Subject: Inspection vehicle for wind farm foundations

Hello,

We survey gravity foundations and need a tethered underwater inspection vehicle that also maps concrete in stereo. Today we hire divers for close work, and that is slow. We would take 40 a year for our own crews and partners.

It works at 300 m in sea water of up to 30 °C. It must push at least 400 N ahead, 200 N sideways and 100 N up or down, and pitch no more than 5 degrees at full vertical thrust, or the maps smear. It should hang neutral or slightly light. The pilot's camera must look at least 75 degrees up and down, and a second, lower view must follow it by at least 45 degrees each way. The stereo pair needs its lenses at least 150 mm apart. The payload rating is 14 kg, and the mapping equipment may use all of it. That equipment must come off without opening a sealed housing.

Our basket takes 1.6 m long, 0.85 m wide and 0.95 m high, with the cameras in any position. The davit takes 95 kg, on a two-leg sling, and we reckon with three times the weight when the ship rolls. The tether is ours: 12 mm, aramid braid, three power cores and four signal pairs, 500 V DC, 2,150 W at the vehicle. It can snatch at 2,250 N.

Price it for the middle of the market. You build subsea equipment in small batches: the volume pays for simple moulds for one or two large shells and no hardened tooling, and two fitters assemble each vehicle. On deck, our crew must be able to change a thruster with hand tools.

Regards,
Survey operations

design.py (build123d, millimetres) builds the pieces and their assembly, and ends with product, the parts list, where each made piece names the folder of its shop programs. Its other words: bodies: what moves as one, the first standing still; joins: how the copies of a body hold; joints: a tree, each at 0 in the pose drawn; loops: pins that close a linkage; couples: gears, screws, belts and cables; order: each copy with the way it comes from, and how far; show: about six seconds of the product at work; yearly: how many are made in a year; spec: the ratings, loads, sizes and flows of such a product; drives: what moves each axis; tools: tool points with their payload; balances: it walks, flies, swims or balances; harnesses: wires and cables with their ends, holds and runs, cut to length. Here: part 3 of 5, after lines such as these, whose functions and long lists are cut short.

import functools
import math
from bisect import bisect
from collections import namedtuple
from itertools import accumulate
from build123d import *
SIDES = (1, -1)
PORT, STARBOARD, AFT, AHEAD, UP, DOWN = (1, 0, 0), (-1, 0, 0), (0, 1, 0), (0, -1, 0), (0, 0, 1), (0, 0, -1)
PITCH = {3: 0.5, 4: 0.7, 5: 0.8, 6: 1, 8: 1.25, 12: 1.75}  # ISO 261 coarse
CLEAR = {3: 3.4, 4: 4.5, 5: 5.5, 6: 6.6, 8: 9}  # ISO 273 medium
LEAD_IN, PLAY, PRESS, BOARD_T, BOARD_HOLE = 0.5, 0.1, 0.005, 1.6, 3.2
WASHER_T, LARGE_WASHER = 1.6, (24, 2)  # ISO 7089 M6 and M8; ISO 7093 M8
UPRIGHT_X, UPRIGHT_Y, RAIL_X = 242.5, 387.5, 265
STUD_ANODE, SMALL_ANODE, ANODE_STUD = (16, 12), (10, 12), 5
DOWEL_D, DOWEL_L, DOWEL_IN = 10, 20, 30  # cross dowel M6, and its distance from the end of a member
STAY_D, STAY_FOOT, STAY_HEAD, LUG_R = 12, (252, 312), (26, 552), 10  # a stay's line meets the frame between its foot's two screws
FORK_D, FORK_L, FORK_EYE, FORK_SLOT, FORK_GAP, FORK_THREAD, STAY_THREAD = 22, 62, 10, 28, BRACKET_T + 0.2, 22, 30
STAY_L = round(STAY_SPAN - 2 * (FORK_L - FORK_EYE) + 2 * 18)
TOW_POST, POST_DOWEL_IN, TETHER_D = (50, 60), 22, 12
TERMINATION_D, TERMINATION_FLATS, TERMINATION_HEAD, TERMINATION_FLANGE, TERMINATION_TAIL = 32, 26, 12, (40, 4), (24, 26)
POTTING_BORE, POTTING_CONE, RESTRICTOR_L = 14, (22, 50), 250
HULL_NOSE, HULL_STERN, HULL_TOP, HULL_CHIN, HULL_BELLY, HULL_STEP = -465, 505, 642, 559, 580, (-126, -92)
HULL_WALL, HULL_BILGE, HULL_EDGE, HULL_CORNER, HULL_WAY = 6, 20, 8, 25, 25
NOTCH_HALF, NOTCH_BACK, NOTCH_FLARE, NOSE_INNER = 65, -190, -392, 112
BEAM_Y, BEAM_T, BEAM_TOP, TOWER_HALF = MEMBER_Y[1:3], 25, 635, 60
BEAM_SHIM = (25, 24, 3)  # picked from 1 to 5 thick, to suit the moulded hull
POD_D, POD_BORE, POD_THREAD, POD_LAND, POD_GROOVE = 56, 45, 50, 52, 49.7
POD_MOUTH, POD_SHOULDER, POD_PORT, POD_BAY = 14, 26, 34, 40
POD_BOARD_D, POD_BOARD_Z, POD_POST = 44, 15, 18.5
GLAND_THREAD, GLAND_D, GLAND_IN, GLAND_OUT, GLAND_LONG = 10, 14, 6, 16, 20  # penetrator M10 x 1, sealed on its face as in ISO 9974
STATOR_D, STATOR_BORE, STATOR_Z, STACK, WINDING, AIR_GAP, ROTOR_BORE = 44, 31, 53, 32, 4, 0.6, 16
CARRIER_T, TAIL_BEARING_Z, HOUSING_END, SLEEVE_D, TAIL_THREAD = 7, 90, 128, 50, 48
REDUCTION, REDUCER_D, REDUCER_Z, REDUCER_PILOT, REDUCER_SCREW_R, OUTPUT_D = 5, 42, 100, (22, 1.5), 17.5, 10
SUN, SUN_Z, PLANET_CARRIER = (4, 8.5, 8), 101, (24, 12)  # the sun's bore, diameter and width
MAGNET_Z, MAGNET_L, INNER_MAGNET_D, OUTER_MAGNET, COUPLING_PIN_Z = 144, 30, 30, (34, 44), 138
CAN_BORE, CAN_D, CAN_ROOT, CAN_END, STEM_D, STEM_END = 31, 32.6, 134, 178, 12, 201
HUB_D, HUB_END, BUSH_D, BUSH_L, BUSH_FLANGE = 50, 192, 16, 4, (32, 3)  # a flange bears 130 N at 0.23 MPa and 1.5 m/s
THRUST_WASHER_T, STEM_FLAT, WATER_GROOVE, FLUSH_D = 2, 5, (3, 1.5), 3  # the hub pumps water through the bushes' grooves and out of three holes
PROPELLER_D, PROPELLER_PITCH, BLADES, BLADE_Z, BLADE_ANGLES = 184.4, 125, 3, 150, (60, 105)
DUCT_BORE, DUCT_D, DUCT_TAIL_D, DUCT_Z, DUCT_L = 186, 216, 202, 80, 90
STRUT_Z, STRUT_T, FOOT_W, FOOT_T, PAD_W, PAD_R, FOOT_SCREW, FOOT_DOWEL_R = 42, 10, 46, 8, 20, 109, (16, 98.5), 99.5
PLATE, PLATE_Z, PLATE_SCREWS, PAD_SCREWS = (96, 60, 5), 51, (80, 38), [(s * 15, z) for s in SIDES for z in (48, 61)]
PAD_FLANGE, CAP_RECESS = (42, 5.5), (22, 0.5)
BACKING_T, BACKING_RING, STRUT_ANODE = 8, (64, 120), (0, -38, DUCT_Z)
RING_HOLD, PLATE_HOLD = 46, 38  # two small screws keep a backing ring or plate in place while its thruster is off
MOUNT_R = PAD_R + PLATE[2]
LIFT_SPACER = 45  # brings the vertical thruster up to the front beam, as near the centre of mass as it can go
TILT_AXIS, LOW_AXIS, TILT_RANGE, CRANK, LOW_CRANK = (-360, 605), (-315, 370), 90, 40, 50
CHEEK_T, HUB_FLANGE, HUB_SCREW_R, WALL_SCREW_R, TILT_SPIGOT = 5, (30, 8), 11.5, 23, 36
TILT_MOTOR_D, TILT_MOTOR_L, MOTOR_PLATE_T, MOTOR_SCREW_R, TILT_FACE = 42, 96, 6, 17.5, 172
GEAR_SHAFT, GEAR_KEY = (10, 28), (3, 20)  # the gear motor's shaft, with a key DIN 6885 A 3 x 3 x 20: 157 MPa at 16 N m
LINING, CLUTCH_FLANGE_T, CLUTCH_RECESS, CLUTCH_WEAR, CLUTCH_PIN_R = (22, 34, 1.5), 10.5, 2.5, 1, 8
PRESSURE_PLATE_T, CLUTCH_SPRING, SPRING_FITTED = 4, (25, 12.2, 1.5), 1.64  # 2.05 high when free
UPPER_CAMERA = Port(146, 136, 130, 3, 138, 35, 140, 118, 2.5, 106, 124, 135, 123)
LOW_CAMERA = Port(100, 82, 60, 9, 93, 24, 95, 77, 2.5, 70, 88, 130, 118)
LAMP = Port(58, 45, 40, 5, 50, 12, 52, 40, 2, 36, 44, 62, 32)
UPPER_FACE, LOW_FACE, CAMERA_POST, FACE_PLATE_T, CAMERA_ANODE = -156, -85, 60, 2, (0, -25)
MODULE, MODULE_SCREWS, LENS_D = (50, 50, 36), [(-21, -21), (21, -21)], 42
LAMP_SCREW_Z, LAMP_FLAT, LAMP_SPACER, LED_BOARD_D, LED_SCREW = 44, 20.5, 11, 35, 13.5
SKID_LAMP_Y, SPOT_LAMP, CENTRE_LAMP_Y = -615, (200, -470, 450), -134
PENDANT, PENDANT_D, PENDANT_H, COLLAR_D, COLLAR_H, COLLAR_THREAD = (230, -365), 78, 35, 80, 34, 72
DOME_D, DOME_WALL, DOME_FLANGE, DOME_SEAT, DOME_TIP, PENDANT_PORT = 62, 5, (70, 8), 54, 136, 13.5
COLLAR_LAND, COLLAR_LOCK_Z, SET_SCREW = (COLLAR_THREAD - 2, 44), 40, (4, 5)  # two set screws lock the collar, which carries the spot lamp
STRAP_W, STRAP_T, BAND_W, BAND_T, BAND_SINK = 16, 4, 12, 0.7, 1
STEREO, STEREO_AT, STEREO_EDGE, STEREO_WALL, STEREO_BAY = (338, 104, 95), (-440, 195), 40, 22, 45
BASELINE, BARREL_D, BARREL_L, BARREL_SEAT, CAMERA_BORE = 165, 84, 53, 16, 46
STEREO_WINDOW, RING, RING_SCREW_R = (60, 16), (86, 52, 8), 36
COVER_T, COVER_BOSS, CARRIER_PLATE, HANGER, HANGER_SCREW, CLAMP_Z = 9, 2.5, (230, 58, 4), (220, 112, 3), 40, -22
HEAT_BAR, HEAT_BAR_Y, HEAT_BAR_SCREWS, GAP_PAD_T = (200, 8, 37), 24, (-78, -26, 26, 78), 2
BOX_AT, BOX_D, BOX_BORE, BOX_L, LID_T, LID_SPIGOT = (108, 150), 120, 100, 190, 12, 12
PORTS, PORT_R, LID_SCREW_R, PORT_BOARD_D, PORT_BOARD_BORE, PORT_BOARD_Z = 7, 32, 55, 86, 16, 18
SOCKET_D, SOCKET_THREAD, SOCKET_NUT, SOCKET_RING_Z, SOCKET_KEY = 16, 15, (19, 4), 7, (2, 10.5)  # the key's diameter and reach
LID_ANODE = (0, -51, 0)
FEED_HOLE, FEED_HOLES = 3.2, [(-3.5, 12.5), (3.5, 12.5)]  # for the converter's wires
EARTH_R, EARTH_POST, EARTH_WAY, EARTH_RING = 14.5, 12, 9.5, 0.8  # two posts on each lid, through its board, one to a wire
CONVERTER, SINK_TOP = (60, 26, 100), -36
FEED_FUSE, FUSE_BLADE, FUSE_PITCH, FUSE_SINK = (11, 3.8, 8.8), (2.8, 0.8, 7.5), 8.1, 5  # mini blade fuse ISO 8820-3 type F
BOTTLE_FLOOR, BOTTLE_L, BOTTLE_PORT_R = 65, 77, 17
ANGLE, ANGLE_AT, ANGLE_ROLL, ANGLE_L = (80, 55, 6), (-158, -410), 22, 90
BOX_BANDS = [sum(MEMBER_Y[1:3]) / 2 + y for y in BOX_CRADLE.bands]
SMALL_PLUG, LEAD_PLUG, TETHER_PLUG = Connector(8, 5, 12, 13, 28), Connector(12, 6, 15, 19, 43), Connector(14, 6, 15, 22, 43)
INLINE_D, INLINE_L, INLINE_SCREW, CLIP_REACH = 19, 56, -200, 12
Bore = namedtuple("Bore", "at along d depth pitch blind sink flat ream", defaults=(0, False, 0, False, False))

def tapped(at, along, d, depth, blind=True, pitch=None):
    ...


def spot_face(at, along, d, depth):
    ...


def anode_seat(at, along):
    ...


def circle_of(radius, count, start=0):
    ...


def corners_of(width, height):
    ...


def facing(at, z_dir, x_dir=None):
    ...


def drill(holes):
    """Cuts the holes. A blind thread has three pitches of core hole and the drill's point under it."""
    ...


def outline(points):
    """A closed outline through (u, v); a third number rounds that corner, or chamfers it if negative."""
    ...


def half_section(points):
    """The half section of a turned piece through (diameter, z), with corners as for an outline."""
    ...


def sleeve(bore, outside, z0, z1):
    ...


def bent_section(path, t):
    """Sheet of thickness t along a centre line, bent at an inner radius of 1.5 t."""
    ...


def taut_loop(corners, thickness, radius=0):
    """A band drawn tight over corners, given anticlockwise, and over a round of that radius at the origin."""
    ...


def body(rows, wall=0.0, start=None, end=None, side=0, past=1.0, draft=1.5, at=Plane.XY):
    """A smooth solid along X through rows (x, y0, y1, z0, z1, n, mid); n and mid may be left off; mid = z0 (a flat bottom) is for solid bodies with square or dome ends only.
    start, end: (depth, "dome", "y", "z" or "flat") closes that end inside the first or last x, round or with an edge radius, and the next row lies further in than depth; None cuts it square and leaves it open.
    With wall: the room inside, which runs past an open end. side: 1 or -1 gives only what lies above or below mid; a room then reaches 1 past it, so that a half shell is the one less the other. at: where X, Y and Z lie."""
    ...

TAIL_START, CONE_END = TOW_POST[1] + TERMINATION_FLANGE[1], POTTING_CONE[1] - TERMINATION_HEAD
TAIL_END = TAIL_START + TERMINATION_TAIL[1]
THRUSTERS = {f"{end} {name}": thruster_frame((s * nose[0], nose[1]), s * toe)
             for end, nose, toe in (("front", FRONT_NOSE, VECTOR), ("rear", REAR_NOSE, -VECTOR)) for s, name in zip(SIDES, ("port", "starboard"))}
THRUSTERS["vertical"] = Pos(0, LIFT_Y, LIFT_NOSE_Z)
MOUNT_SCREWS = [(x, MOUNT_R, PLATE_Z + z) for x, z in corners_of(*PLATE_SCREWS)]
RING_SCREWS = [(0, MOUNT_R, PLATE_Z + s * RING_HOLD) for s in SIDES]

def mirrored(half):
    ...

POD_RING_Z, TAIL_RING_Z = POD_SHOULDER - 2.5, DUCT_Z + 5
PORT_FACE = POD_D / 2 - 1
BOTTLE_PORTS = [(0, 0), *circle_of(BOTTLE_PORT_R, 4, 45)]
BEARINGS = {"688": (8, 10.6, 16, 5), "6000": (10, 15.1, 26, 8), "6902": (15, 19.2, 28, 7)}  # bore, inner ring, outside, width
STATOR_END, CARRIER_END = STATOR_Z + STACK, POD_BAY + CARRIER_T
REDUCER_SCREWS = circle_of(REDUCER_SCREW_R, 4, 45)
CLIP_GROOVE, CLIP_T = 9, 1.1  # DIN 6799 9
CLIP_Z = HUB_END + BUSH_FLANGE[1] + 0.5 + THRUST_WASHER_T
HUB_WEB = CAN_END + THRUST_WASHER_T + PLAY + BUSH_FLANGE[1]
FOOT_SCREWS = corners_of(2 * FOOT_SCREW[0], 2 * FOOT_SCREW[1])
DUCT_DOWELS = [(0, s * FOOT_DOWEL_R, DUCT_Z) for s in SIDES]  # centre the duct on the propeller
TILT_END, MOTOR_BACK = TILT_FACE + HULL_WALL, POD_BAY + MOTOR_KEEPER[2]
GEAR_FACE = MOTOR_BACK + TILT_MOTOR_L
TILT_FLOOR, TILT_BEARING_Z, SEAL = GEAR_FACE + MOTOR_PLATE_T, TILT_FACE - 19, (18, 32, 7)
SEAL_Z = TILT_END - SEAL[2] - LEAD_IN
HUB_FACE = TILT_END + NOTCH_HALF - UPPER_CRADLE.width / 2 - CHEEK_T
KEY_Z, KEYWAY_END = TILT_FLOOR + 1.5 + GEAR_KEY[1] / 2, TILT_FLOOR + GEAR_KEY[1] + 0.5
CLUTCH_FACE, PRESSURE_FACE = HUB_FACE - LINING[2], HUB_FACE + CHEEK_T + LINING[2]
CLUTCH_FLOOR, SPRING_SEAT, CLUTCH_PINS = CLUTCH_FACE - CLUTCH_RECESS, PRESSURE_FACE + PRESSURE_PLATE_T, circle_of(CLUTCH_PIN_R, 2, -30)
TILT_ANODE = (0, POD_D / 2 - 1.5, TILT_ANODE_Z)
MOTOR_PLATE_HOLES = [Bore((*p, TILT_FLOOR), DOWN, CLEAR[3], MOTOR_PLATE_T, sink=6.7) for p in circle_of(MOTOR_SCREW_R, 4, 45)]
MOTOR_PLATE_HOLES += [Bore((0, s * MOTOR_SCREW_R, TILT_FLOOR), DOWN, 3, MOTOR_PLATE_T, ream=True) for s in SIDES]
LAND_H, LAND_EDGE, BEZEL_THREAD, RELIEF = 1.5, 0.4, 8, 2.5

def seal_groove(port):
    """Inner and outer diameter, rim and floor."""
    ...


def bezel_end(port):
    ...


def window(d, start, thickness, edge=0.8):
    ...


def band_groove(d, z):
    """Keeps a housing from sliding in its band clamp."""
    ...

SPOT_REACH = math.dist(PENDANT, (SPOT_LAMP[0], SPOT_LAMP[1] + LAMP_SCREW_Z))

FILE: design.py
SPOT_STRAP_PATH = [(COLLAR_D / 2 + STRAP_T / 2, HULL_CHIN - PENDANT_H - 2 - SPOT_LAMP[2] - LAMP_FLAT - WASHER_T), (COLLAR_D / 2 + STRAP_T / 2, STRAP_T / 2), (SPOT_REACH + 8, STRAP_T / 2)]


def make_spot_strap():
    with BuildPart() as strap:
        extrude(bent_section(SPOT_STRAP_PATH, STRAP_T), STRAP_W / 2, both=True)
        drill([Bore((SPOT_REACH, 0, 0), AFT, CLEAR[6], STRAP_T)])
    return strap.part


# ---------------------------------------------------------------- stereo camera: z aft, y up
EYES = [(s * BASELINE / 2, 0) for s in SIDES]
BAY_FLOOR, END_X = STEREO[2] - STEREO_BAY, (STEREO[0] - STEREO[1]) / 2
BAY_R, COVER_SCREW_R = STEREO[1] / 2 - STEREO_WALL, STEREO[1] / 2 - 7
COVER_SCREWS = [(END_X * k / 2.5, s * COVER_SCREW_R) for k in (-2.5, -1.5, -0.5, 0.5, 1.5, 2.5) for s in SIDES]
COVER_SCREWS += [(s * (END_X + x), y) for s in SIDES for x, y in circle_of(COVER_SCREW_R, 6, -30)[:2]]
CARRIER_SCREWS, GROOVE_R = corners_of(2 * 57, 2 * 15), BAY_R + 5
COVER_GROOVE, BARREL_GROOVE = (GROOVE_R - 1.5, GROOVE_R + 2.7, 2.3), (CAMERA_BORE / 2 + 3, CAMERA_BORE / 2 + 5.8, LAND_H)  # inner and outer radius, depth
END_PORT_Z = BAY_FLOOR + 22
END_PORTS = [(Vector(s * END_X, 0, END_PORT_Z), Vector(s * math.cos(math.radians(a)), math.sin(math.radians(a)), 0)) for s, a in ((1, -35), (1, 35), (-1, 35))]
STEREO_HOUSING_HOLES = [tapped((*p, STEREO[2]), DOWN, 5, 12) for p in COVER_SCREWS]
STEREO_HOUSING_HOLES += [tapped((x + u, v, BARREL_SEAT), UP, 4, 16) for x, _ in EYES for u, v in circle_of(RING_SCREW_R, 6)]
STEREO_HOUSING_HOLES += [tapped((*p, BAY_FLOOR), DOWN, 4, 10) for p in CARRIER_SCREWS]
STEREO_HOUSING_HOLES += [tapped((s * HANGER_SCREW, STEREO[1] / 2, -UPRIGHT_Y - STEREO_AT[0]), AHEAD, 6, 14) for s in SIDES]
END_FLATS = [(centre + way * (STEREO[1] / 2 - 1), way) for centre, way in END_PORTS]
STEREO_HOUSING_HOLES += [tapped(tuple(seat), tuple(-way), GLAND_THREAD, STEREO_WALL, False, 1) for seat, way in END_FLATS]


def stadium(radius):
    with BuildSketch(mode=Mode.PRIVATE) as sketch:
        SlotCenterToCenter(2 * END_X, 2 * radius)
    return sketch.sketch


def make_stereo_housing():
    with BuildPart() as shell:
        extrude(stadium(STEREO[1] / 2), STEREO[2])
        fillet(shell.edges().group_by(Axis.Z)[0], STEREO_EDGE)
        extrude(Plane.XY.offset(BAY_FLOOR) * stadium(BAY_R), STEREO_BAY, mode=Mode.SUBTRACT)  # computer bay
        extrude(Plane.XY.offset(STEREO[2]) * (stadium(COVER_GROOVE[1]) - stadium(COVER_GROOVE[0])), -COVER_GROOVE[2], mode=Mode.SUBTRACT)  # groove of the cover's O-ring
        drill([Bore((*p, 0), UP, d, depth) for p in EYES for d, depth in ((BARREL_D + 0.2, BARREL_SEAT), (CAMERA_BORE, BAY_FLOOR))])
        with BuildSketch(Plane.XY.offset(BARREL_SEAT)), Locations(EYES):
            Circle(BARREL_GROOVE[1])
            Circle(BARREL_GROOVE[0], mode=Mode.SUBTRACT)
        extrude(amount=LAND_H, mode=Mode.SUBTRACT)  # grooves of the barrels' O-rings
        for seat, way in END_FLATS:  # for the penetrators
            with Locations(facing(seat - (0, 0, GLAND_D), way, UP)):
                Box(STEREO[2], STEREO[1] / 2, 2, align=(Align.MIN, Align.CENTER, Align.MIN), mode=Mode.SUBTRACT)
        drill(STEREO_HOUSING_HOLES)
    return shell.part


BARREL_FACE = BARREL_SEAT - BARREL_L
PORT_BARREL_HOLES = [Bore((*p, BARREL_FACE), UP, CLEAR[4], BARREL_L) for p in circle_of(RING_SCREW_R, 6)]
WINDOW_RING_HOLES = [h for p in circle_of(RING_SCREW_R, 6) for h in (spot_face((*p, BARREL_FACE - RING[2]), UP, 8, 4), Bore((*p, BARREL_FACE - RING[2]), UP, CLEAR[4], RING[2]))]


def make_port_barrel():
    recess, middle = STEREO_WINDOW[0] + 0.2, BARREL_FACE + STEREO_WINDOW[1] / 2
    with BuildPart() as barrel:
        revolve(half_section([(recess, BARREL_FACE, -LEAD_IN), (BARREL_D, BARREL_FACE), (BARREL_D, BARREL_SEAT, -LEAD_IN), (CAMERA_BORE, BARREL_SEAT, -LEAD_IN), (CAMERA_BORE, BARREL_FACE + STEREO_WINDOW[1], -LEAD_IN),
                              (recess, BARREL_FACE + STEREO_WINDOW[1]), (recess, middle + 1.4), (recess + 3, middle + 1.4), (recess + 3, middle - 1.4), (recess, middle - 1.4)]), Axis.Z)
        drill(PORT_BARREL_HOLES)
    return barrel.part


def make_stereo_window():
    return window(STEREO_WINDOW[0], BARREL_FACE + PLAY, STEREO_WINDOW[1] - PLAY)


def make_window_ring():
    with BuildPart() as ring:
        revolve(half_section([(RING[1], BARREL_FACE - RING[2], -1), (RING[0], BARREL_FACE - RING[2], -1), (RING[0], BARREL_FACE), (RING[1], BARREL_FACE)]), Axis.Z)
        drill(WINDOW_RING_HOLES)
    return ring.part


STEREO_COVER_HOLES = [Bore((*p, STEREO[2] + COVER_T), DOWN, CLEAR[5], COVER_T) for p in COVER_SCREWS] + [anode_seat((0, 0, STEREO[2] + COVER_T), DOWN)]


def make_stereo_cover():
    with BuildPart() as cover:
        extrude(Plane.XY.offset(STEREO[2]) * stadium(STEREO[1] / 2), COVER_T)
        with BuildSketch(Plane.XY.offset(STEREO[2])):
            RectangleRounded(2 * END_X, 2 * BAY_R - 0.3, 10)
        extrude(amount=-COVER_BOSS)  # props the bay's long walls against the water
        drill(STEREO_COVER_HOLES)
    return cover.part


CAMERA_SCREWS = [(x + s * 10, -10) for x, _ in EYES for s in SIDES]
COMPUTER, COMPUTER_X, CONTROLLER_X, CONTROLLER_Y, CONTROLLER_POST, USB_Y = (50, 34, 14), -26, 29, -4, 10, 5
COMPUTER_SOCKETS = [((8, USB_Y), "USB-C"), ((-8, USB_Y), "USB-C"), ((0, -10), "JST PH 4")]
CAMERA_CARRIER_HOLES = [tapped((x + s * POD_POST, y, BAY_FLOOR + CARRIER_PLATE[2]), DOWN, 3, CARRIER_PLATE[2], blind=False) for s in SIDES for x, y in ((COMPUTER_X, 0), (CONTROLLER_X, CONTROLLER_Y))]
CAMERA_CARRIER_HOLES += [Bore((x, HEAT_BAR_Y, BAY_FLOOR), UP, CLEAR[3], CARRIER_PLATE[2], sink=6.7) for x in HEAT_BAR_SCREWS]


def make_camera_carrier():  # one plate keeps the two cameras to their calibration
    with BuildPart() as plate:
        with BuildSketch(Plane.XY.offset(BAY_FLOOR)):
            RectangleRounded(*CARRIER_PLATE[:2], 8)
            with Locations([(x, USB_Y) for x, _ in EYES]):
                RectangleRounded(22, 14, 3, mode=Mode.SUBTRACT)  # for the cameras' plugs
            with Locations(CAMERA_SCREWS):
                Circle(CLEAR[3] / 2, mode=Mode.SUBTRACT)
            with Locations(CARRIER_SCREWS):
                Circle(CLEAR[4] / 2, mode=Mode.SUBTRACT)
        extrude(amount=CARRIER_PLATE[2])
        drill(CAMERA_CARRIER_HOLES)
    return plate.part


HEAT_BAR_HOLES = [tapped((x, 0, 0), UP, 3, 10) for x in HEAT_BAR_SCREWS]


def make_heat_bar():  # leads the 16 W of computer and cameras from the carrier to the wet cover, with a rise of about 10 K
    with BuildPart() as bar:
        with BuildSketch():
            Rectangle(*HEAT_BAR[:2])
        extrude(amount=HEAT_BAR[2])
        drill(HEAT_BAR_HOLES)
    return bar.part


def make_stereo_hanger():
    front, tongue = STEREO_AT[0] + CLAMP_Z - 10, HANGER_SCREW + 12
    with BuildPart() as plate:
        with BuildSketch():
            add(outline(mirrored([(HANGER[0] / 2, front, 12), (HANGER[0] / 2, front + 45, 12), (tongue, front + 45, 8), (tongue, front + HANGER[1], 12)])))
            with Locations([p for s in SIDES for p in ((s * HANGER_SCREW, -UPRIGHT_Y), (s * BASELINE / 2, STEREO_AT[0] + CLAMP_Z))]):
                Circle(CLEAR[6] / 2, mode=Mode.SUBTRACT)
        extrude(amount=HANGER[2])
    return plate.part


# ---------------------------------------------------------------- junction box: the tube about its middle, a lid from its outer face inward
LID_SCREWS, SOCKETS, EARTH_POSTS = circle_of(LID_SCREW_R, 6), circle_of(PORT_R, PORTS, 90), circle_of(EARTH_R, PORTS, -90)[::5]
BOX_TUBE_HOLES = [tapped((*p, s * BOX_L / 2), (0, 0, -s), 4, 11) for s in SIDES for p in LID_SCREWS]
BOX_LID_HOLES = [*[tapped((*p, LID_T), DOWN, 4, 7) for p in EARTH_POSTS], tapped((0, 0, 0), UP, 16, LID_T, False, 1.5), anode_seat(LID_ANODE, UP)]
BOX_LID_HOLES += [Bore((*p, 0), UP, CLEAR[4], LID_T) for p in LID_SCREWS]
BOX_LID_HOLES += [tapped((*p, 0), UP, 4, LID_T, blind=False) for p in circle_of(LID_SCREW_R, 2, 30)]  # two of the lid's screws jack it out by these
BOX_LID_HOLES += [Bore((*p, LID_T), DOWN, SOCKET_D, LID_T, sink=SOCKET_D + 1.5, ream=True) for p in SOCKETS]
BOX_LID_HOLES += [Bore((*p, LID_T), DOWN, SOCKET_KEY[0] + 2 * PLAY, 3, blind=True) for p in circle_of(PORT_R - SOCKET_KEY[1], PORTS, 90)]  # the keys turn each pin 1 to the centre
LID_RING_Z = LID_T + LID_SPIGOT / 2


def make_box_tube():
    with BuildPart() as tube:
        revolve(half_section([(BOX_BORE, -BOX_L / 2, -1), (BOX_D, -BOX_L / 2, -LEAD_IN), *[p for y in BOX_BANDS for p in band_groove(BOX_D, y - BOX_AT[1])],
                              (BOX_D, BOX_L / 2, -LEAD_IN), (BOX_BORE, BOX_L / 2, -1)]), Axis.Z)
        drill(BOX_TUBE_HOLES)
    return tube.part


def make_box_lid():
    fit, groove, end = BOX_BORE - PLAY, BOX_BORE - 4.8, LID_T + LID_SPIGOT
    with BuildPart() as lid:
        revolve(half_section([(0, 0), (BOX_D, 0, -1), (BOX_D, LID_T, -LEAD_IN), (fit, LID_T), (fit, LID_RING_Z - 2), (groove, LID_RING_Z - 2), (groove, LID_RING_Z + 2), (fit, LID_RING_Z + 2),
                              (fit, end, -1), (PORT_BOARD_D + 2, end), (PORT_BOARD_D + 2, LID_T), (0, LID_T)]), Axis.Z)
        drill(BOX_LID_HOLES)
    return lid.part


def make_front_port_board():
    with BuildPart() as board:
        revolve(sleeve(PORT_BOARD_BORE, PORT_BOARD_D, 0, BOARD_T), Axis.Z)
        drill([Bore((*p, 0), UP, FEED_HOLE, BOARD_T) for p in FEED_HOLES] + [Bore((*p, 0), UP, EARTH_WAY, BOARD_T) for p in EARTH_POSTS])
    return board.part


def make_rear_port_board():  # the far end of the RS-485 bus, which alone has its terminator
    return make_front_port_board()


CONVERTER_SCREWS, CONVERTER_END, CONVERTER_WIRES = corners_of(CONVERTER[0] - 30, CONVERTER[2] - 10), CONVERTER[2] / 2 - 11, SINK_TOP + 18
FUSE_SEATS = [facing((16, SINK_TOP + CONVERTER[1] - FUSE_SINK, s * 20), AFT, PORT) for s in SIDES]
HEAT_BRIDGE_HOLES = [tapped((x, SINK_TOP, z), AHEAD, 3, 7) for x, z in CONVERTER_SCREWS]


def make_heat_bridge():  # leads the converter's heat into the tube's wall
    with BuildPart() as bridge:
        with BuildSketch():
            Circle(BOX_BORE / 2 - 0.05)
            with Locations((0, SINK_TOP - BOX_BORE / 2)):
                Rectangle(CONVERTER[0] + 2, BOX_BORE, mode=Mode.INTERSECT)
        extrude(amount=CONVERTER[2] / 2 + 5, both=True)
        drill(HEAT_BRIDGE_HOLES)
    return bridge.part


# ---------------------------------------------------------------- bought parts
HEADS = {"Cap": {3: (5.5, 3, 2.5), 4: (7, 4, 3), 5: (8.5, 5, 4), 6: (10, 6, 5), 8: (13, 8, 6)},  # diameter, height, key
         "Button": {3: (5.7, 1.65, 2), 4: (7.6, 2.2, 2.5), 5: (9.5, 2.75, 3), 6: (10.5, 3.3, 4)},
         "Flanged": {4: (9.4, 2.2, 2.5), 6: (13.6, 3.3, 4)},
         "Countersunk": {3: (6.7, 1.85, 2), 5: (11.2, 3.1, 3)}}
STANDARDS = {"Cap": "ISO4762", "Button": "ISO7380", "Flanged": "ISO 7380-2", "Countersunk": "ISO10642"}


def make_screw(kind, d, length):
    across, height, key = HEADS[kind][d]
    head = {"Cap": [(d, 0), (across, 0), (across, height, -d / 12), (0, height)],
            "Button": [(d, 0), (across, 0), (across, 0.15 * height), (0.8 * across, 0.65 * height), (0.5 * across, height), (0, height)],
            "Flanged": [(d, 0), (across, 0), (across, 0.3 * height), (0.75 * across, 0.36 * height), (0.62 * across, 0.75 * height), (0.42 * across, height), (0, height)],
            "Countersunk": [(d, -height), (across, 0), (0, 0)]}[kind]
    with BuildPart() as screw:
        revolve(half_section([(0, -length), (d, -length, -d / 10), *head]), Axis.Z)
        with BuildSketch(Plane.XY.offset(head[-1][1])):
            RegularPolygon(key / 2, 6, major_radius=False)
        extrude(amount=-0.55 * height, mode=Mode.SUBTRACT)
    return screw.part


def make_set_screw(d, length):
    with BuildPart() as screw:
        revolve(half_section([(0, -length), (d, -length, -0.7), (d, 0, -0.3), (0, 0)]), Axis.Z)
        with BuildSketch():
            RegularPolygon(d / 4, 6, major_radius=False)
        extrude(amount=-length / 2, mode=Mode.SUBTRACT)
    return screw.part


def make_nut(d, flats, height, flange=0):
    with BuildPart() as nut:
        with BuildSketch():
            RegularPolygon(flats / 2, 6, major_radius=False)
        extrude(amount=height)
        if flange:
            revolve(sleeve(0, flange, 0, 1.2), Axis.Z)
        drill([Bore((0, 0, 0), UP, d, height)])
    return nut.part


def make_lock_nut(d, flats, body, height):
    with BuildPart() as nut:
        add(make_nut(d, flats, body))
        revolve(half_section([(d, body), (0.94 * flats, body), (0.8 * flats, height), (d, height)]), Axis.Z)
    return nut.part


def make_disc_spring():  # as it is fitted
    outside, bore, t = CLUTCH_SPRING
    with BuildPart() as spring:
        revolve(half_section([(bore, 0), (outside, SPRING_FITTED - t), (outside, SPRING_FITTED), (bore, t)]), Axis.Z)
    return spring.part


def make_ring(bore, outside, length, start=0):
    with BuildPart() as ring:
        revolve(sleeve(bore, outside, start, start + length), Axis.Z)
    return ring.part


def make_bearing_ring(size, outer):
    bore, middle, outside, width = BEARINGS[size]
    seat, race = (outside, middle + 0.2) if outer else (bore, middle)
    with BuildPart() as ring:
        revolve(half_section([(race, 0), (seat, 0, -0.3), (seat, width, -0.3), (race, width)]), Axis.Z)
    return ring.part


def make_grommet():
    with BuildPart() as grommet:
        revolve(half_section([(HULL_WAY - 5, -2, 1), (HULL_WAY + 6, -2, 1), (HULL_WAY + 6, 0), (HULL_WAY, 0), (HULL_WAY, HULL_WALL), (HULL_WAY + 6, HULL_WALL),
                              (HULL_WAY + 6, HULL_WALL + 2, 1), (HULL_WAY - 5, HULL_WALL + 2, 1)]), Axis.Z)
    return grommet.part


def make_o_ring(bore, cord):
    with BuildPart() as ring:
        Torus((bore + cord) / 2, cord / 2)
    return ring.part


def make_cover_o_ring():
    with BuildPart() as ring:
        extrude(stadium(GROOVE_R + 1.5) - stadium(GROOVE_R - 1.5), 1.5, both=True)
        fillet(ring.faces().filter_by(Plane.XY).edges(), 1.4)
    return ring.part

def make_e_clip():
    with BuildPart() as clip:
        with BuildSketch():
            Circle(9.25)
            Circle(CLIP_GROOVE / 2, mode=Mode.SUBTRACT)
            with Locations((10, 0)):
                Rectangle(20, 7.6, mode=Mode.SUBTRACT)
        extrude(amount=CLIP_T)
    return clip.part


def make_cross_dowel():
    with BuildPart() as dowel:
        Cylinder(DOWEL_D / 2, DOWEL_L)
        Cylinder(3, 2 * DOWEL_D, rotation=(0, 90, 0), mode=Mode.SUBTRACT)
        with Locations((0, 0, DOWEL_L / 2)):
            Box(DOWEL_D, 1.5, 3, mode=Mode.SUBTRACT)
    return dowel.part


def make_standoff(length, stud=6, d=3):
    with BuildPart() as post:
        with BuildSketch():
            RegularPolygon(HEADS["Cap"][d][0] / 2, 6, major_radius=False)
        extrude(amount=length)
        revolve(sleeve(0, d, -stud, 0), Axis.Z)
        drill([Bore((0, 0, length), DOWN, d, 8)])
    return post.part


def make_penetrator(thread=GLAND_THREAD, inside=GLAND_IN, across=GLAND_D, out=GLAND_OUT):
    with BuildPart() as gland:
        revolve(half_section([(0, -inside), (thread, -inside), (thread, 0), (across, 0), (across, 1.5), (0.85 * across, 1.5), (0.85 * across, out / 2), (0.72 * across, out), (0, out)]), Axis.Z)
        with BuildSketch(Plane.XY.offset(1.5)):
            RegularPolygon(across / 2, 6)
        extrude(amount=4)
    return gland.part


def make_bulkhead_socket():
    """Goes into the lid from inside, seals in the bore and is keyed along x; the nut outside only holds it."""
    fit, groove, back, (bore, floor, mouth) = SOCKET_D - 0.06, SOCKET_D - 2.3, -LID_T - 3, LEAD_PLUG[:3]
    with BuildPart() as socket:
        revolve(half_section([(0, -PORT_BOARD_Z), (13, -PORT_BOARD_Z), (13, back), (20, back), (20, -LID_T), (fit, -LID_T), (fit, -SOCKET_RING_Z - 1), (groove, -SOCKET_RING_Z - 1), (groove, 1 - SOCKET_RING_Z),
                              (fit, 1 - SOCKET_RING_Z), (fit, -2, -0.3), (SOCKET_THREAD, -2), (SOCKET_THREAD, mouth, -LEAD_IN), (bore, mouth), (bore, floor), (0, floor)]), Axis.Z)
        with BuildSketch(Plane.XY.offset(back)):
            SlotCenterPoint((SOCKET_KEY[1] / 2, 0), (SOCKET_KEY[1], 0), 4)
        extrude(amount=3)
        with BuildSketch(Plane.XY.offset(-LID_T)), Locations((SOCKET_KEY[1], 0)):
            Circle(SOCKET_KEY[0] / 2)
        extrude(amount=2.5)
    return socket.part


def make_screwed_socket(size=SMALL_PLUG, thread=GLAND_THREAD, inside=GLAND_IN, across=GLAND_D):
    with BuildPart() as socket:
        revolve(half_section([(0, -inside), (thread, -inside), (thread, 0), (across, 0), (across, 1.5), (size.bore + 3, 1.5), (size.bore + 3, size.mouth), (size.bore, size.mouth),
                              (size.bore, size.floor), (0, size.floor)]), Axis.Z)
        with BuildSketch(Plane.XY.offset(1.5)):
            RegularPolygon(across / 2, 6)
        extrude(amount=size.floor - 1.5)
    return socket.part


def make_plug(size):
    grip = (size.mouth + size.end) / 2
    with BuildPart() as plug:
        revolve(half_section([(0, size.floor), (size.bore, size.floor), (size.bore, size.mouth), (size.sleeve, size.mouth, -LEAD_IN), (size.sleeve, grip, -1), (size.bore + 2, grip),
                              (size.bore - 1, size.end), (0, size.end)]), Axis.Z)
    return plug.part


def make_tether_potting():
    with BuildPart() as cone:
        revolve(half_section([(TETHER_D, -TERMINATION_HEAD), (POTTING_CONE[0], -TERMINATION_HEAD), (POTTING_BORE, CONE_END), (POTTING_BORE, TAIL_START), (TETHER_D, TAIL_START)]), Axis.Z)
    return cone.part


def make_bend_restrictor():
    cuff, root, tip = TERMINATION_TAIL[0] + PLAY, TERMINATION_FLANGE[0] - 4, TAIL_START + RESTRICTOR_L
    with BuildPart() as boot:
        revolve(half_section([(cuff, TAIL_START), (root, TAIL_START), (root, TAIL_END + 4), (TETHER_D + 4, tip, 1), (TETHER_D + 0.4, tip), (TETHER_D + 0.4, TAIL_END), (cuff, TAIL_END)]), Axis.Z)
    return boot.part


def make_stud_anode(size=STUD_ANODE):
    with BuildPart() as anode:
        revolve(half_section([(0, -ANODE_STUD), (4, -ANODE_STUD, -0.4), (4, 0), (size[0], 0), (*size, 2), (0, size[1])]), Axis.Z)
        with Locations((0, 0, size[1])):
            Box(size[0], 1.6, 4, mode=Mode.SUBTRACT)
    return anode.part


def make_gap_pad():
    with BuildPart() as pad:
        with BuildSketch():
            Rectangle(*HEAT_BAR[:2])
        extrude(amount=GAP_PAD_T)
    return pad.part


def make_beam_shim():
    with BuildPart() as shim:
        with BuildSketch():
            RectangleRounded(*BEAM_SHIM[:2], 2)
            with Locations((0, -BEAM_SHIM[1] / 2)):
                SlotCenterToCenter(BEAM_SHIM[1], CLEAR[6], rotation=90, mode=Mode.SUBTRACT)
        extrude(amount=BEAM_SHIM[2] / 2, both=True)
    return shim.part


def make_inline_connector():
    half = [(0, INLINE_L / 2), (11, INLINE_L / 2), (14, INLINE_L / 4), (INLINE_D, INLINE_L / 4, -1)]
    with BuildPart() as connector:
        revolve(half_section(half + [(d, -z, *edge) for d, z, *edge in half[::-1]]), Axis.Z)
    return connector.part


def make_stator():
    with BuildPart() as stator:
        revolve(half_section([(STATOR_BORE, STATOR_Z), (STATOR_D, STATOR_Z), (STATOR_D, STATOR_END, -0.3), (STATOR_BORE, STATOR_END)]), Axis.Z)
        revolve(half_section([(STATOR_BORE + 1, STATOR_Z - WINDING, 1), (STATOR_D - 4, STATOR_Z - WINDING, 1), (STATOR_D - 4, STATOR_END + WINDING, 1), (STATOR_BORE + 1, STATOR_END + WINDING, 1)]), Axis.Z)
    return stator.part


def make_rotor():
    with BuildPart() as rotor:
        revolve(half_section([(ROTOR_BORE, STATOR_Z), (STATOR_BORE - 2 * AIR_GAP, STATOR_Z), (STATOR_BORE - 2 * AIR_GAP, STATOR_END), (ROTOR_BORE, STATOR_END, -LEAD_IN)]), Axis.Z)
    return rotor.part


PLANET_CARRIER_Z, REDUCER_HEAD_Z = SUN_Z + 1, HOUSING_END - 3


def make_reducer():
    near, far, room, nose = PLANET_CARRIER_Z - PLAY, PLANET_CARRIER_Z + PLANET_CARRIER[1] + PLAY, PLANET_CARRIER[0] + 1, REDUCER_Z - REDUCER_PILOT[1]
    with BuildPart() as case:
        revolve(half_section([(14, nose), (REDUCER_PILOT[0], nose), (REDUCER_PILOT[0], REDUCER_Z), (REDUCER_D, REDUCER_Z, -LEAD_IN), (REDUCER_D, HOUSING_END), (OUTPUT_D + PLAY, HOUSING_END),
                              (OUTPUT_D + PLAY, far), (room, far), (room, near), (14, near)]), Axis.Z)
        drill([Bore((*p, HOUSING_END), DOWN, d, HOUSING_END - z) for p in REDUCER_SCREWS for d, z in ((CLEAR[3], REDUCER_Z), (6, REDUCER_HEAD_Z))])
    return case.part


def make_reducer_output():
    back, room, floor = PLANET_CARRIER_Z + PLANET_CARRIER[1], SUN[1] + 1, SUN_Z + SUN[2] + 1
    with BuildPart() as shaft:
        revolve(half_section([(0, floor), (room, floor), (room, PLANET_CARRIER_Z), (PLANET_CARRIER[0], PLANET_CARRIER_Z), (PLANET_CARRIER[0], back), (OUTPUT_D, back),
                              (OUTPUT_D, HOUSING_END + 30, -LEAD_IN), (0, HOUSING_END + 30)]), Axis.Z)
        drill([Bore((OUTPUT_D / 2, 0, COUPLING_PIN_Z), STARBOARD, 3, OUTPUT_D)])
    return shaft.part


def make_inner_magnet():
    with BuildPart() as magnet:
        revolve(sleeve(OUTPUT_D + 0.04, INNER_MAGNET_D, MAGNET_Z, MAGNET_Z + MAGNET_L), Axis.Z)
        revolve(sleeve(OUTPUT_D + 0.04, 16, COUPLING_PIN_Z - 4, MAGNET_Z), Axis.Z)
        drill([Bore((8, 0, COUPLING_PIN_Z), STARBOARD, 3, 16)])
    return magnet.part


def make_tilt_motor():
    with BuildPart() as motor:
        revolve(half_section([(0, MOTOR_BACK), (TILT_MOTOR_D + 1, MOTOR_BACK), (TILT_MOTOR_D + 1, MOTOR_BACK + 40), (TILT_MOTOR_D, MOTOR_BACK + 40), (TILT_MOTOR_D, GEAR_FACE, -LEAD_IN), (22, GEAR_FACE), (22, GEAR_FACE + 2),
                              (GEAR_SHAFT[0] + 0.2, GEAR_FACE + 2), (GEAR_SHAFT[0] + 0.2, GEAR_FACE - 8), (0, GEAR_FACE - 8)]), Axis.Z)
        drill(TILT_MOTOR_THREADS)
    return motor.part


TILT_MOTOR_THREADS = [tapped((*p, GEAR_FACE), DOWN, 3, 8, False) for p in circle_of(MOTOR_SCREW_R, 4, 45)] + [tapped((s * POD_POST, 0, MOTOR_BACK), UP, 3, 8, False) for s in SIDES]


def make_tilt_motor_shaft():
    with BuildPart() as shaft:
        revolve(sleeve(0, GEAR_SHAFT[0] - 0.02, GEAR_FACE - 8, GEAR_FACE + GEAR_SHAFT[1]), Axis.Z)
        with BuildSketch(Plane.XZ), Locations((0, KEY_Z)):
            SlotOverall(GEAR_KEY[1], GEAR_KEY[0] - 0.02, rotation=90)
        extrude(amount=-GEAR_SHAFT[0] / 2 - 1.2)
    return shaft.part


def make_shaft_seal():
    shaft, bore, width = SEAL
    with BuildPart() as seal:
        revolve(half_section([(shaft + 1, 0), (bore, 0), (bore, width), (bore - 3, width), (bore - 3, 2), (shaft + 3, 2), (shaft + 3, width - 1), (shaft, width - 2)]), Axis.Z)
    return seal.part


MODULE_THREADS = [tapped((*p, 0), UP, 3, 8, False) for p in MODULE_SCREWS]
STEREO_CAMERA_THREADS = [tapped((s * 10, -10, BAY_FLOOR), DOWN, 3, 6, False) for s in SIDES]


MOUTHS = {"JST PH 4": (10, 4.7, 4.5), "USB-C": (8.4, 2.6, 6.5), "Mini-Fit 2x2": (9.8, 9.8, 9), "XT90": (21.2, 10.2, 10)}  # width, height, depth


def socket_mouth(at, out, kind, row=PORT):
    width, height, depth = MOUTHS[kind]
    extrude(facing(at, out, row) * outline(mirrored([(width / 2, -height / 2), (width / 2, height / 2)])), -depth, mode=Mode.SUBTRACT)


def lens(d, front, back):
    return half_section([(0, front + 1), (0.25 * d, front + 1.5), (0.5 * d, front + 4), (0.85 * d, front), (d, front), (d, back), (0, back)])


def make_camera_module():
    with BuildPart() as camera:
        with BuildSketch():
            RectangleRounded(*MODULE[:2], 2)
        extrude(amount=MODULE[2])
        revolve(lens(LENS_D, -21, 0), Axis.Z)
        drill(MODULE_THREADS)
        socket_mouth((0, 0, MODULE[2]), UP, "JST PH 4")
    return camera.part


def make_stereo_camera():
    with BuildPart() as camera:
        with BuildSketch(Plane.XY.offset(BAY_FLOOR)):
            RectangleRounded(29, 29, 2)
        extrude(amount=-36)
        revolve(lens(34, BARREL_FACE + STEREO_WINDOW[1] + 3, BAY_FLOOR - 36), Axis.Z)
        drill(STEREO_CAMERA_THREADS)
        socket_mouth((0, USB_Y, BAY_FLOOR), UP, "USB-C", AFT)
    return camera.part


def make_computer():
    with BuildPart() as computer:
        with BuildSketch():
            RectangleRounded(*COMPUTER[:2], 2)
        extrude(amount=COMPUTER[2])
        drill([Bore((s * POD_POST, 0, COMPUTER[2]), DOWN, d, depth) for s in SIDES for d, depth in ((CLEAR[3], COMPUTER[2]), (7, 1.5))])
        for at, kind in COMPUTER_SOCKETS:
            socket_mouth((*at, COMPUTER[2]), UP, kind, AFT)
    return computer.part


def make_feed_fuse():
    with BuildPart() as fuse:
        with BuildSketch():
            Rectangle(*FEED_FUSE[:2])
        extrude(amount=FEED_FUSE[2])
        with BuildSketch(), GridLocations(FUSE_PITCH, 0, 2, 1):
            Rectangle(*FUSE_BLADE[:2])
        extrude(amount=-FUSE_BLADE[2])
    return fuse.part


def make_converter():
    with BuildPart() as converter:
        with Locations((0, SINK_TOP + 2, 0)):
            Box(CONVERTER[0], 4, CONVERTER[2])
        with Locations((0, SINK_TOP + CONVERTER[1] / 2, 0)):
            Box(CONVERTER[0], CONVERTER[1], 2 * CONVERTER_END)
        drill([Bore((x, SINK_TOP, z), AFT, CLEAR[3], 4) for x, z in CONVERTER_SCREWS])
        socket_mouth((-16, CONVERTER_WIRES, CONVERTER_END), UP, "Mini-Fit 2x2")
        for side in SIDES:
            socket_mouth((16, CONVERTER_WIRES, side * CONVERTER_END), (0, 0, side), "XT90")
            with BuildSketch(Plane.XY.offset(side * (CONVERTER_END - 1))), Locations([(16 + s * 5.5, CONVERTER_WIRES) for s in SIDES]):
                Circle(2.25)
            extrude(amount=-side * MOUTHS["XT90"][2])  # its pins
        add([seat * make_feed_fuse() for seat in FUSE_SEATS], mode=Mode.SUBTRACT)
    return converter.part


def make_dome():
    inner, lip = DOME_D - 2 * DOME_WALL, DOME_SEAT + DOME_FLANGE[1]
    with BuildPart() as dome:
        revolve(half_section([(inner, DOME_SEAT), (DOME_FLANGE[0], DOME_SEAT), (DOME_FLANGE[0], lip, -LEAD_IN), (DOME_D, lip), (DOME_D, DOME_TIP, DOME_D / 2 - 1), (0, DOME_TIP),
                              (0, DOME_TIP - DOME_WALL), (inner, DOME_TIP - DOME_WALL, inner / 2 - 1)]), Axis.Z)
    return dome.part


BULB_PINS = [Bore((s * 6.35 / 2, 0, DOME_SEAT + 16), DOWN, 1.25, 8) for s in SIDES]  # G6.35


def make_bulb_holder():
    with BuildPart() as holder:
        with BuildSketch(Plane.XY.offset(DOME_SEAT)):
            SlotOverall(49, 9)
            with Locations((-21, 0), (21, 0)):
                Circle(CLEAR[3] / 2, mode=Mode.SUBTRACT)
        extrude(amount=2)
        revolve(sleeve(0, 18, DOME_SEAT, DOME_SEAT + 16), Axis.Z)
        drill(BULB_PINS)
    return holder.part


def make_bulb():
    with BuildPart() as bulb:
        revolve(half_section([(0, DOME_SEAT + 16), (9, DOME_SEAT + 16), (9, DOME_SEAT + 24), (12, DOME_SEAT + 27), (12, DOME_SEAT + 50, 5), (0, DOME_SEAT + 50)]), Axis.Z)
        with Locations([pin.at for pin in BULB_PINS]):
            Cylinder(BULB_PINS[0].d / 2, 7.5, align=(Align.CENTER, Align.CENTER, Align.MAX))
    return bulb.part


def saddle_corners(size):
    return [(s * size.saddle / 2, -size.axis) for s in (-1, 1)]


def make_band_clamp(radius, corners, worm_angle=75):
    with BuildPart() as clamp:
        extrude(taut_loop(corners, BAND_T, radius), BAND_W / 2, both=True)
        with PolarLocations(radius + 4.3, 1, worm_angle):
            Box(8, 20, BAND_W + 1)
            with Locations((0.3, 12, 0)):
                Cylinder(3.5, 8, rotation=(90, 0, 0))
    return clamp.part


def make_tie(corners, width=4.8, radius=0):
    with BuildPart() as tie:
        extrude(taut_loop(corners, 1.2, radius), width / 2, both=True)
    return tie.part


BOTTLE_IN = ANGLE[2] + POD_D / 2
ANGLE_CORNERS = [(x - BOTTLE_IN, y - BOTTLE_IN) for x, y in ((0, ANGLE[1]), (0, 0), (ANGLE[0], 0), (ANGLE[0], ANGLE[2]))]
CLAMP_EAR = BARREL_D / 2 + 11
PIPE_CLAMP_THREADS = [tapped((s * CLAMP_EAR, 0.5, 0), AFT, 6, 7.5, False) for s in SIDES] + [tapped((0, STEREO[1] / 2, 0), AHEAD, 6, 8, False)]


def make_pipe_clamp():
    with BuildPart() as clamp:
        with BuildSketch():
            Circle(BARREL_D / 2 + 4)
            Rectangle(2 * CLAMP_EAR + 14, 6)
        extrude(amount=10, both=True)
        with BuildSketch(Plane.XZ):
            RegularPolygon(7, 6)
        extrude(amount=-STEREO[1] / 2)
        with BuildSketch(Plane.XZ), Locations([(s * CLAMP_EAR, 0) for s in SIDES]):
            RegularPolygon(5, 6, major_radius=False)
        extrude(amount=-8)  # welded nuts
        Cylinder(BARREL_D / 2, 20, mode=Mode.SUBTRACT)
        drill(PIPE_CLAMP_THREADS + [Bore((s * CLAMP_EAR, -3, 0), AFT, CLEAR[6], 3.5) for s in SIDES])
    return clamp.part


def make_p_clip(d, reach=CLIP_REACH):
    """The screw's hole is at the origin, the tab lies on z = 0, and the loop runs along y."""
    with BuildPart() as clip:
        with BuildSketch(Plane.XZ):
            add(outline([(8, 0), (8, 2), (-reach - d / 2, 2), (-reach - d / 2, 0)]))
            with Locations((-reach - d / 2, d / 2 + 2)):
                Circle(d / 2 + 1.8)
                Circle(d / 2, mode=Mode.SUBTRACT)
        extrude(amount=7.5, both=True)
        drill([Bore((0, 0, 0), UP, CLEAR[6], 2)])
    return clip.part


def port_thread(port, outside):
    start = port.lip + port.pane + LAND_H
    return (outside, port.thread, 1, start, start + BEZEL_THREAD) if outside else (outside, port.thread, 1, bezel_end(port) - 0.5, start - 0.5)


# Threads between made pieces: outside or not, diameter, pitch, and z from the open end inward
MOUTH_THREAD = (True, POD_THREAD, 1, POD_MOUTH, POD_MOUTH + 5)
LATHE_THREADS = {
    "Pod cap": [(False, POD_THREAD, 1, POD_MOUTH + 6, POD_MOUTH)],
    "Motor housing": [MOUTH_THREAD, (True, TAIL_THREAD, 1, HOUSING_END, HOUSING_END - 8)],
    "Coupling cover": [(False, TAIL_THREAD, 1, HOUSING_END - 9, HOUSING_END)],
    **{piece: [MOUTH_THREAD] for piece in ("Tilt housing", "Payload bottle", "Navigation pod")},
    **{piece: [port_thread(port, True)] for piece, port in (("Upper housing", UPPER_CAMERA), ("Low housing", LOW_CAMERA), ("Lamp body", LAMP), ("Black lamp body", LAMP))},
    **{piece: [port_thread(port, False)] for piece, port in (("Upper bezel", UPPER_CAMERA), ("Low bezel", LOW_CAMERA), ("Lamp bezel", LAMP), ("Centre bezel", LAMP))},
    "Pendant body": [(True, COLLAR_THREAD, 1, DOME_SEAT - LAND_H, COLLAR_LAND[1])],
    "Pendant collar": [(False, COLLAR_THREAD, 1, COLLAR_LAND[1], DOME_SEAT)],
    "Stay rod": [(True, STAY_D, PITCH[STAY_D], s * STAY_L / 2, s * (STAY_L / 2 - STAY_THREAD)) for s in SIDES],
    "Stay fork": [(False, STAY_D, PITCH[STAY_D], FORK_L - FORK_EYE, FORK_L - FORK_EYE - FORK_THREAD)],
}


# ---------------------------------------------------------------- where each copy goes, and in which order
PLACES, BODIES, JOINS, JOINTS, COUPLES, DRIVES, FASTENERS, UNITS = {}, {"vehicle": []}, [], [], [], [], {}, {}
HERE = Location()


class Unit:
    """A sub-assembly: its frame in the product, the body that it moves with, and the steps that build it."""

    def __init__(self, name, frame=HERE, body="vehicle"):
        self.name, self.frame, self.body, self.steps, self.has, self.ports = name, frame, body, [], {}, []
        UNITS[name] = self

    def at(self, *point):
        return [round(v, 4) for v in (self.frame * Pos(*point)).position]

    def way(self, vector):
        return [round(v, 6) for v in (self.frame * Pos(vector)).position - self.frame.position]

    def copy(self, piece, place=HERE, body=None):
        PLACES.setdefault(piece, []).append(self.frame * place)
        name = f"{piece}-{len(PLACES[piece])}"
        BODIES.setdefault(body or self.body, []).append(name)
        self.has.setdefault(piece, []).append(name)
        return name

    def step(self, names, way, travel=300):
        how = {"in_place": way} if isinstance(way, str) else {"path": [self.way(w) for w in way]} if isinstance(way, list) else {"from": self.way(way), "travel": travel}
        self.steps.append({"put": names, **how})
        return names

    def put(self, piece, way=UP, place=HERE, travel=300, body=None, join=None):
        names = self.step([self.copy(piece, p, body) for p in (place if isinstance(place, list) else [place])], way, travel)
        JOINS.extend([name, other, join[-1]] for name in names for other in (join or ())[:-1])
        return names if isinstance(place, list) else names[0]

    def fit(self, unit, way, travel=300):
        self.steps.append({"group": unit.name, "steps": unit.steps})
        self.step(["@" + unit.name], way, travel)
        return unit

    def screws(self, kind, d, length, points, out, body=None, travel=0, then=()):
        piece = f"{kind} screw M{d}x{length}"
        FASTENERS[piece] = kind, d, length
        return self.put(piece, [tuple(Vector(out) * (length + 2)), *then] if then else out, [facing(p, out) for p in points], travel or length + 2, body)

    def nuts(self, points, out, piece="Flange nut M6", then=()):
        return [self.put(piece, [tuple(Vector(out) * 9), *then] if then else out, facing(p, out), 40) for p in points]

    def lock_nuts(self, points, out):
        self.put("Large washer M8", out, [facing(p, out) for p in points], 20)
        return self.nuts([Vector(p) + Vector(out) * LARGE_WASHER[1] for p in points], out, "Lock nut M8")

    def o_ring(self, bore, cord, *at):
        return self.put(f"O-ring {bore:g}x{cord:g}", "opened", Pos(*at))

    def anode(self, at, out, piece="Stud anode"):
        return self.put(piece, out, facing(at, out), 2 * ANODE_STUD)

    def bearing(self, size, z, way, seat, body):
        outer, inner = self.step([self.copy(f"Bearing {size} outer", Pos(0, 0, z)), self.copy(f"Bearing {size} inner", Pos(0, 0, z), body)], way)
        JOINS.append([outer, seat, "press"])
        return inner


def place_of(copy):
    piece, number = copy.rsplit("-", 1)
    return PLACES[piece][int(number) - 1]


def close_pod(pod, board, floor=POD_BAY):
    """The board on two posts, and the cap over it."""
    pod.posts = pod.put(f"Standoff M3x{floor - POD_BOARD_Z}", DOWN, [facing((s * POD_POST, 0, floor), DOWN, AFT) for s in SIDES])[0]
    pod.put(board, DOWN, facing((0, 0, POD_BOARD_Z), DOWN, STARBOARD))
    pod.wired = pod.screws("Cap", 3, 8, [(s * POD_POST, 0, POD_BOARD_Z - BOARD_T) for s in SIDES], DOWN)[0]
    pod.o_ring(49.5, 1.5, 0, 0, POD_RING_Z)
    pod.put("Pod cap", DOWN)
    return pod


def thruster(name):
    frame, spin, fast = THRUSTERS[name], f"{name} propeller", f"{name} rotor"
    pod = Unit(f"{name} thruster", frame)
    can = pod.put("Motor housing")
    tail = pod.bearing("6000", TAIL_BEARING_Z, DOWN, can, fast)
    stator = pod.put("Thruster stator", DOWN, join=(can, "glue"))
    armature = Unit(f"{name} armature", frame, fast)
    shaft = armature.put("Motor shaft", join=(tail, "press"))
    sun = armature.put("Sun pinion", join=(shaft, "press"))
    rotor = armature.put("Thruster rotor", DOWN, join=(shaft, "glue"))
    pod.fit(armature, DOWN)
    shield = Unit(f"{name} end shield", frame)
    carrier = shield.put("Bearing carrier", join=(can, "press"))
    JOINS.append([shield.bearing("688", CARRIER_END - BEARINGS["688"][3], UP, carrier, fast), shaft, "press"])
    pod.fit(shield, DOWN)
    _, output = pod.step([pod.copy("Reducer"), pod.copy("Reducer output", body=spin)], UP)
    pod.screws("Cap", 3, 30, [(*p, REDUCER_HEAD_Z) for p in REDUCER_SCREWS], UP)
    pod.put("Inner magnet ring", body=spin)
    pod.put("Dowel pin 3x16", PORT, facing((-8, 0, COUPLING_PIN_Z), PORT), body=spin, join=(output, "press"))
    pod.put("Penetrator", AHEAD, facing((0, -PORT_FACE, POD_PORT), AHEAD))
    close_pod(pod, "Drive board")
    strut = pod.put("Strut", join=(can, "glue"))  # bare where it bears on the housing's shoulder, so that one anode serves both
    pod.put("Dowel pin 3x10", UP, [Pos(x, y, z - 5) for x, y, z in DUCT_DOWELS], join=(strut, "press"))
    pod.anode(STRUT_ANODE, UP)
    pod.o_ring(47.5, 1.5, 0, 0, TAIL_RING_Z)
    pod.put("Coupling cover")
    pod.put("Thrust washer", UP, Pos(0, 0, CAN_END))
    wheel = Unit(f"{name} propeller group", frame, spin)  # the magnets alone tie it to the reducer; one body
    propeller = wheel.put("Propeller", UP, Rot(0, 0, BLADE_ANGLES["port" in name]))
    wheel.put("Propeller bush", DOWN, Pos(0, 0, HUB_WEB), join=(propeller, "press"))
    wheel.put("Propeller bush", UP, facing((0, 0, HUB_END), DOWN), join=(propeller, "press"))
    wheel.put("Outer magnet ring", DOWN, join=(propeller, "glue"))
    wheel.put("Hub bush", DOWN, join=(propeller, "press"))
    pod.fit(wheel, UP)
    pod.put("Thrust washer", UP, Pos(0, 0, CLIP_Z - THRUST_WASHER_T))
    pod.put("E-clip", STARBOARD, Pos(0, 0, CLIP_Z))
    pod.put("Duct")
    pod.screws("Cap", 5, 20, [(*p, DUCT_Z - FOOT_T) for p in FOOT_SCREWS], DOWN)
    pod.put("Thruster plate", AFT, facing((0, PAD_R, PLATE_Z), AFT, PORT))
    pod.screws("Cap", 5, 10, [(x, PAD_R - PAD_FLANGE[1], z) for x, z in PAD_SCREWS], AHEAD, then=[(0, -10, 0), (0, 0, -DUCT_Z)])
    JOINTS.extend({"name": body, "type": "hinge", "on": "vehicle", "moves": body, "at": pod.at(0, 0, z), "axis": pod.way(UP)} for body, z in ((spin, HOUSING_END), (fast, TAIL_BEARING_Z)))
    COUPLES.append({"follows": fast, "drive": spin, "ratio": REDUCTION, "between": [sun, output], "unit": True})
    # About 130 N of thrust from 300 W, of which 20 W heat the windings; the coupling slips at the peak
    DRIVES.append({"joint": spin, "by": [stator, rotor], "rated": 2, "peak": 2.8, "speed": 1200 * 6})
    return pod


MOUNTS = {"front": ("Hull sleeve", 0, HULL_WALL, "Backing ring", 20),  # spacer, its height, the wall, what backs it, and the screws' length
          "rear": ("Thruster spacer", HULL_BELLY - HULL_CHIN, HULL_WALL, "Backing ring", 40),
          "vertical": ("Lift spacer", LIFT_SPACER, BEAM_T, "Backing plate", 90)}


def mount_thruster(unit, name):
    """The backing goes in first, on two screws of its own, and stays there when the thruster is changed."""
    spacer, height, wall, backing, screw = MOUNTS[name.split()[0]]
    mount, seats = Unit(f"{name} mount", THRUSTERS[name]), [facing(p, AFT) for p in MOUNT_SCREWS]
    inside = MOUNT_R + height + wall
    mount.put(backing, AFT, facing((0, inside, PLATE_Z), AFT, PORT), 30)
    if name == "vertical":
        mount.screws("Cap", 4, 20, [(s * PLATE_HOLD, inside + BACKING_T, PLATE_Z) for s in SIDES], AFT)
    else:
        mount.screws("Flanged", 4, 12, [(x, y + height, z) for x, y, z in RING_SCREWS], AHEAD)
    mount.put(spacer, AHEAD, seats, 30)
    mount.fit(thruster(name), UP if name == "vertical" else AHEAD)
    for s in SIDES:
        past_duct = [(s * DUCT_D / 2, 0, 0), (0, 0, DUCT_D)] if name == "vertical" else ()
        mount.screws("Cap", 6, screw, [(x, PAD_R, z) for x, _, z in MOUNT_SCREWS if s * x > 0], AHEAD, then=past_duct)
    unit.steps += mount.steps


def tilt_frame(side):
    return facing((side * (NOTCH_HALF + TILT_END), *TILT_AXIS), (-side, 0, 0), (0, 0, side))


def tilt_unit():
    pod = Unit("tilt unit", tilt_frame(1))
    can = pod.put("Tilt housing")
    races = [pod.bearing("6902", TILT_BEARING_Z + k * BEARINGS["6902"][3], UP, can, "camera platform") for k in (0, 1)]
    pod.put("Seal support")
    pod.put("Shaft seal", UP, Pos(0, 0, SEAL_Z), join=(can, "press"))
    shaft = pod.put("Tilt shaft", body="camera platform", join=(*races, "press"))
    pod.put("Clutch lining", UP, Pos(0, 0, CLUTCH_FACE), body="camera platform", join=(shaft, "glue"))
    drive = Unit("tilt gear motor", pod.frame)
    motor, output = drive.step([drive.copy("Tilt motor"), drive.copy("Tilt motor shaft", body="camera platform")], UP)
    plate = drive.put("Motor plate")
    drive.screws("Countersunk", 3, 12, [h.at for h in MOTOR_PLATE_HOLES[:4]], UP)
    drive.put("Dowel pin 3x10", UP, [Pos(0, s * MOTOR_SCREW_R, GEAR_FACE + 0.5) for s in SIDES], join=(plate, "press"))
    pod.has["Tilt motor"] = pod.fit(drive, DOWN).has["Tilt motor"]
    for s in SIDES:
        pod.put("Motor keeper", [(-s * 5, 0, 0), (0, 0, -POD_BAY)], facing((0, 0, 0), UP, (s, 0, 0)))
    pod.anode(TILT_ANODE, AFT)
    pod.put("Penetrator", AHEAD, facing((0, -PORT_FACE, POD_PORT), AHEAD))
    DRIVES.append({"joint": "camera tilt", "by": [motor, output], "rated": 8, "peak": 16, "speed": 36})
    return close_pod(pod, "Drive board")


def clutch():
    """The thread-locked screw is drawn up until the platform slips at its torque."""
    unit, plate = (Unit(name, tilt_frame(1), "camera platform") for name in ("tilt clutch", "lined pressure plate"))
    disc, top = plate.put("Pressure plate"), SPRING_SEAT + 2 * SPRING_FITTED
    plate.put("Clutch lining", DOWN, Pos(0, 0, HUB_FACE + CHEEK_T), join=(disc, "glue"))
    plate.put("Dowel pin 3x10", DOWN, [Pos(*p, CLUTCH_FLOOR + CLUTCH_WEAR - 5) for p in CLUTCH_PINS], join=(disc, "press"))
    unit.fit(plate, UP, 30)
    for place in (Pos(0, 0, SPRING_SEAT), facing((0, 0, top), DOWN)):
        unit.put("Disc spring", UP, place, 20)
    unit.put("Large washer M8", UP, Pos(0, 0, top), 20)
    unit.screws("Cap", 8, 30, [(0, 0, top + LARGE_WASHER[1])], UP)
    return unit


def bottle(name, piece, frame, board, fittings):
    pod = Unit(name, frame)
    pod.put(piece)
    pod.ports = [pod.put(fitting, UP, Pos(*port, BOTTLE_L)) for fitting, port in zip(fittings, BOTTLE_PORTS)]
    return close_pod(pod, board, BOTTLE_FLOOR)


def looking_ahead(x, y, z):
    return facing((x, y, z), AFT, STARBOARD)


def glaze(unit, port, pane, ring):
    unit.o_ring(port.seal, port.cord, 0, 0, sum(seal_groove(port)[2:]) / 2)
    unit.put(pane, DOWN)
    unit.put(ring, DOWN)
    return unit


def camera(level, port, posts, frame, body):
    unit = Unit(f"{level.lower()} camera", frame, body)
    unit.put(f"{level} housing")
    unit.put("Penetrator", UP, Pos(0, 0, port.length))
    unit.anode((*CAMERA_ANODE, port.length), UP)
    unit.posts = unit.put(f"Standoff M3x{CAMERA_POST}", DOWN, [facing((*p, port.floor), DOWN, AFT) for p in posts])[0]
    insert = Unit(f"{level.lower()} camera insert", frame * Pos(0, 0, port.floor - CAMERA_POST), body)
    insert.put("Camera module")
    insert.put(f"{level} face plate", DOWN)
    insert.screws("Button", 3, 8, [(*p, -FACE_PLATE_T) for p in MODULE_SCREWS], DOWN)
    unit.fit(insert, DOWN)
    unit.screws("Button", 3, 8, [(*p, port.floor - CAMERA_POST - FACE_PLATE_T) for p in posts], DOWN)
    return glaze(unit, port, f"{level} window", f"{level} bezel")
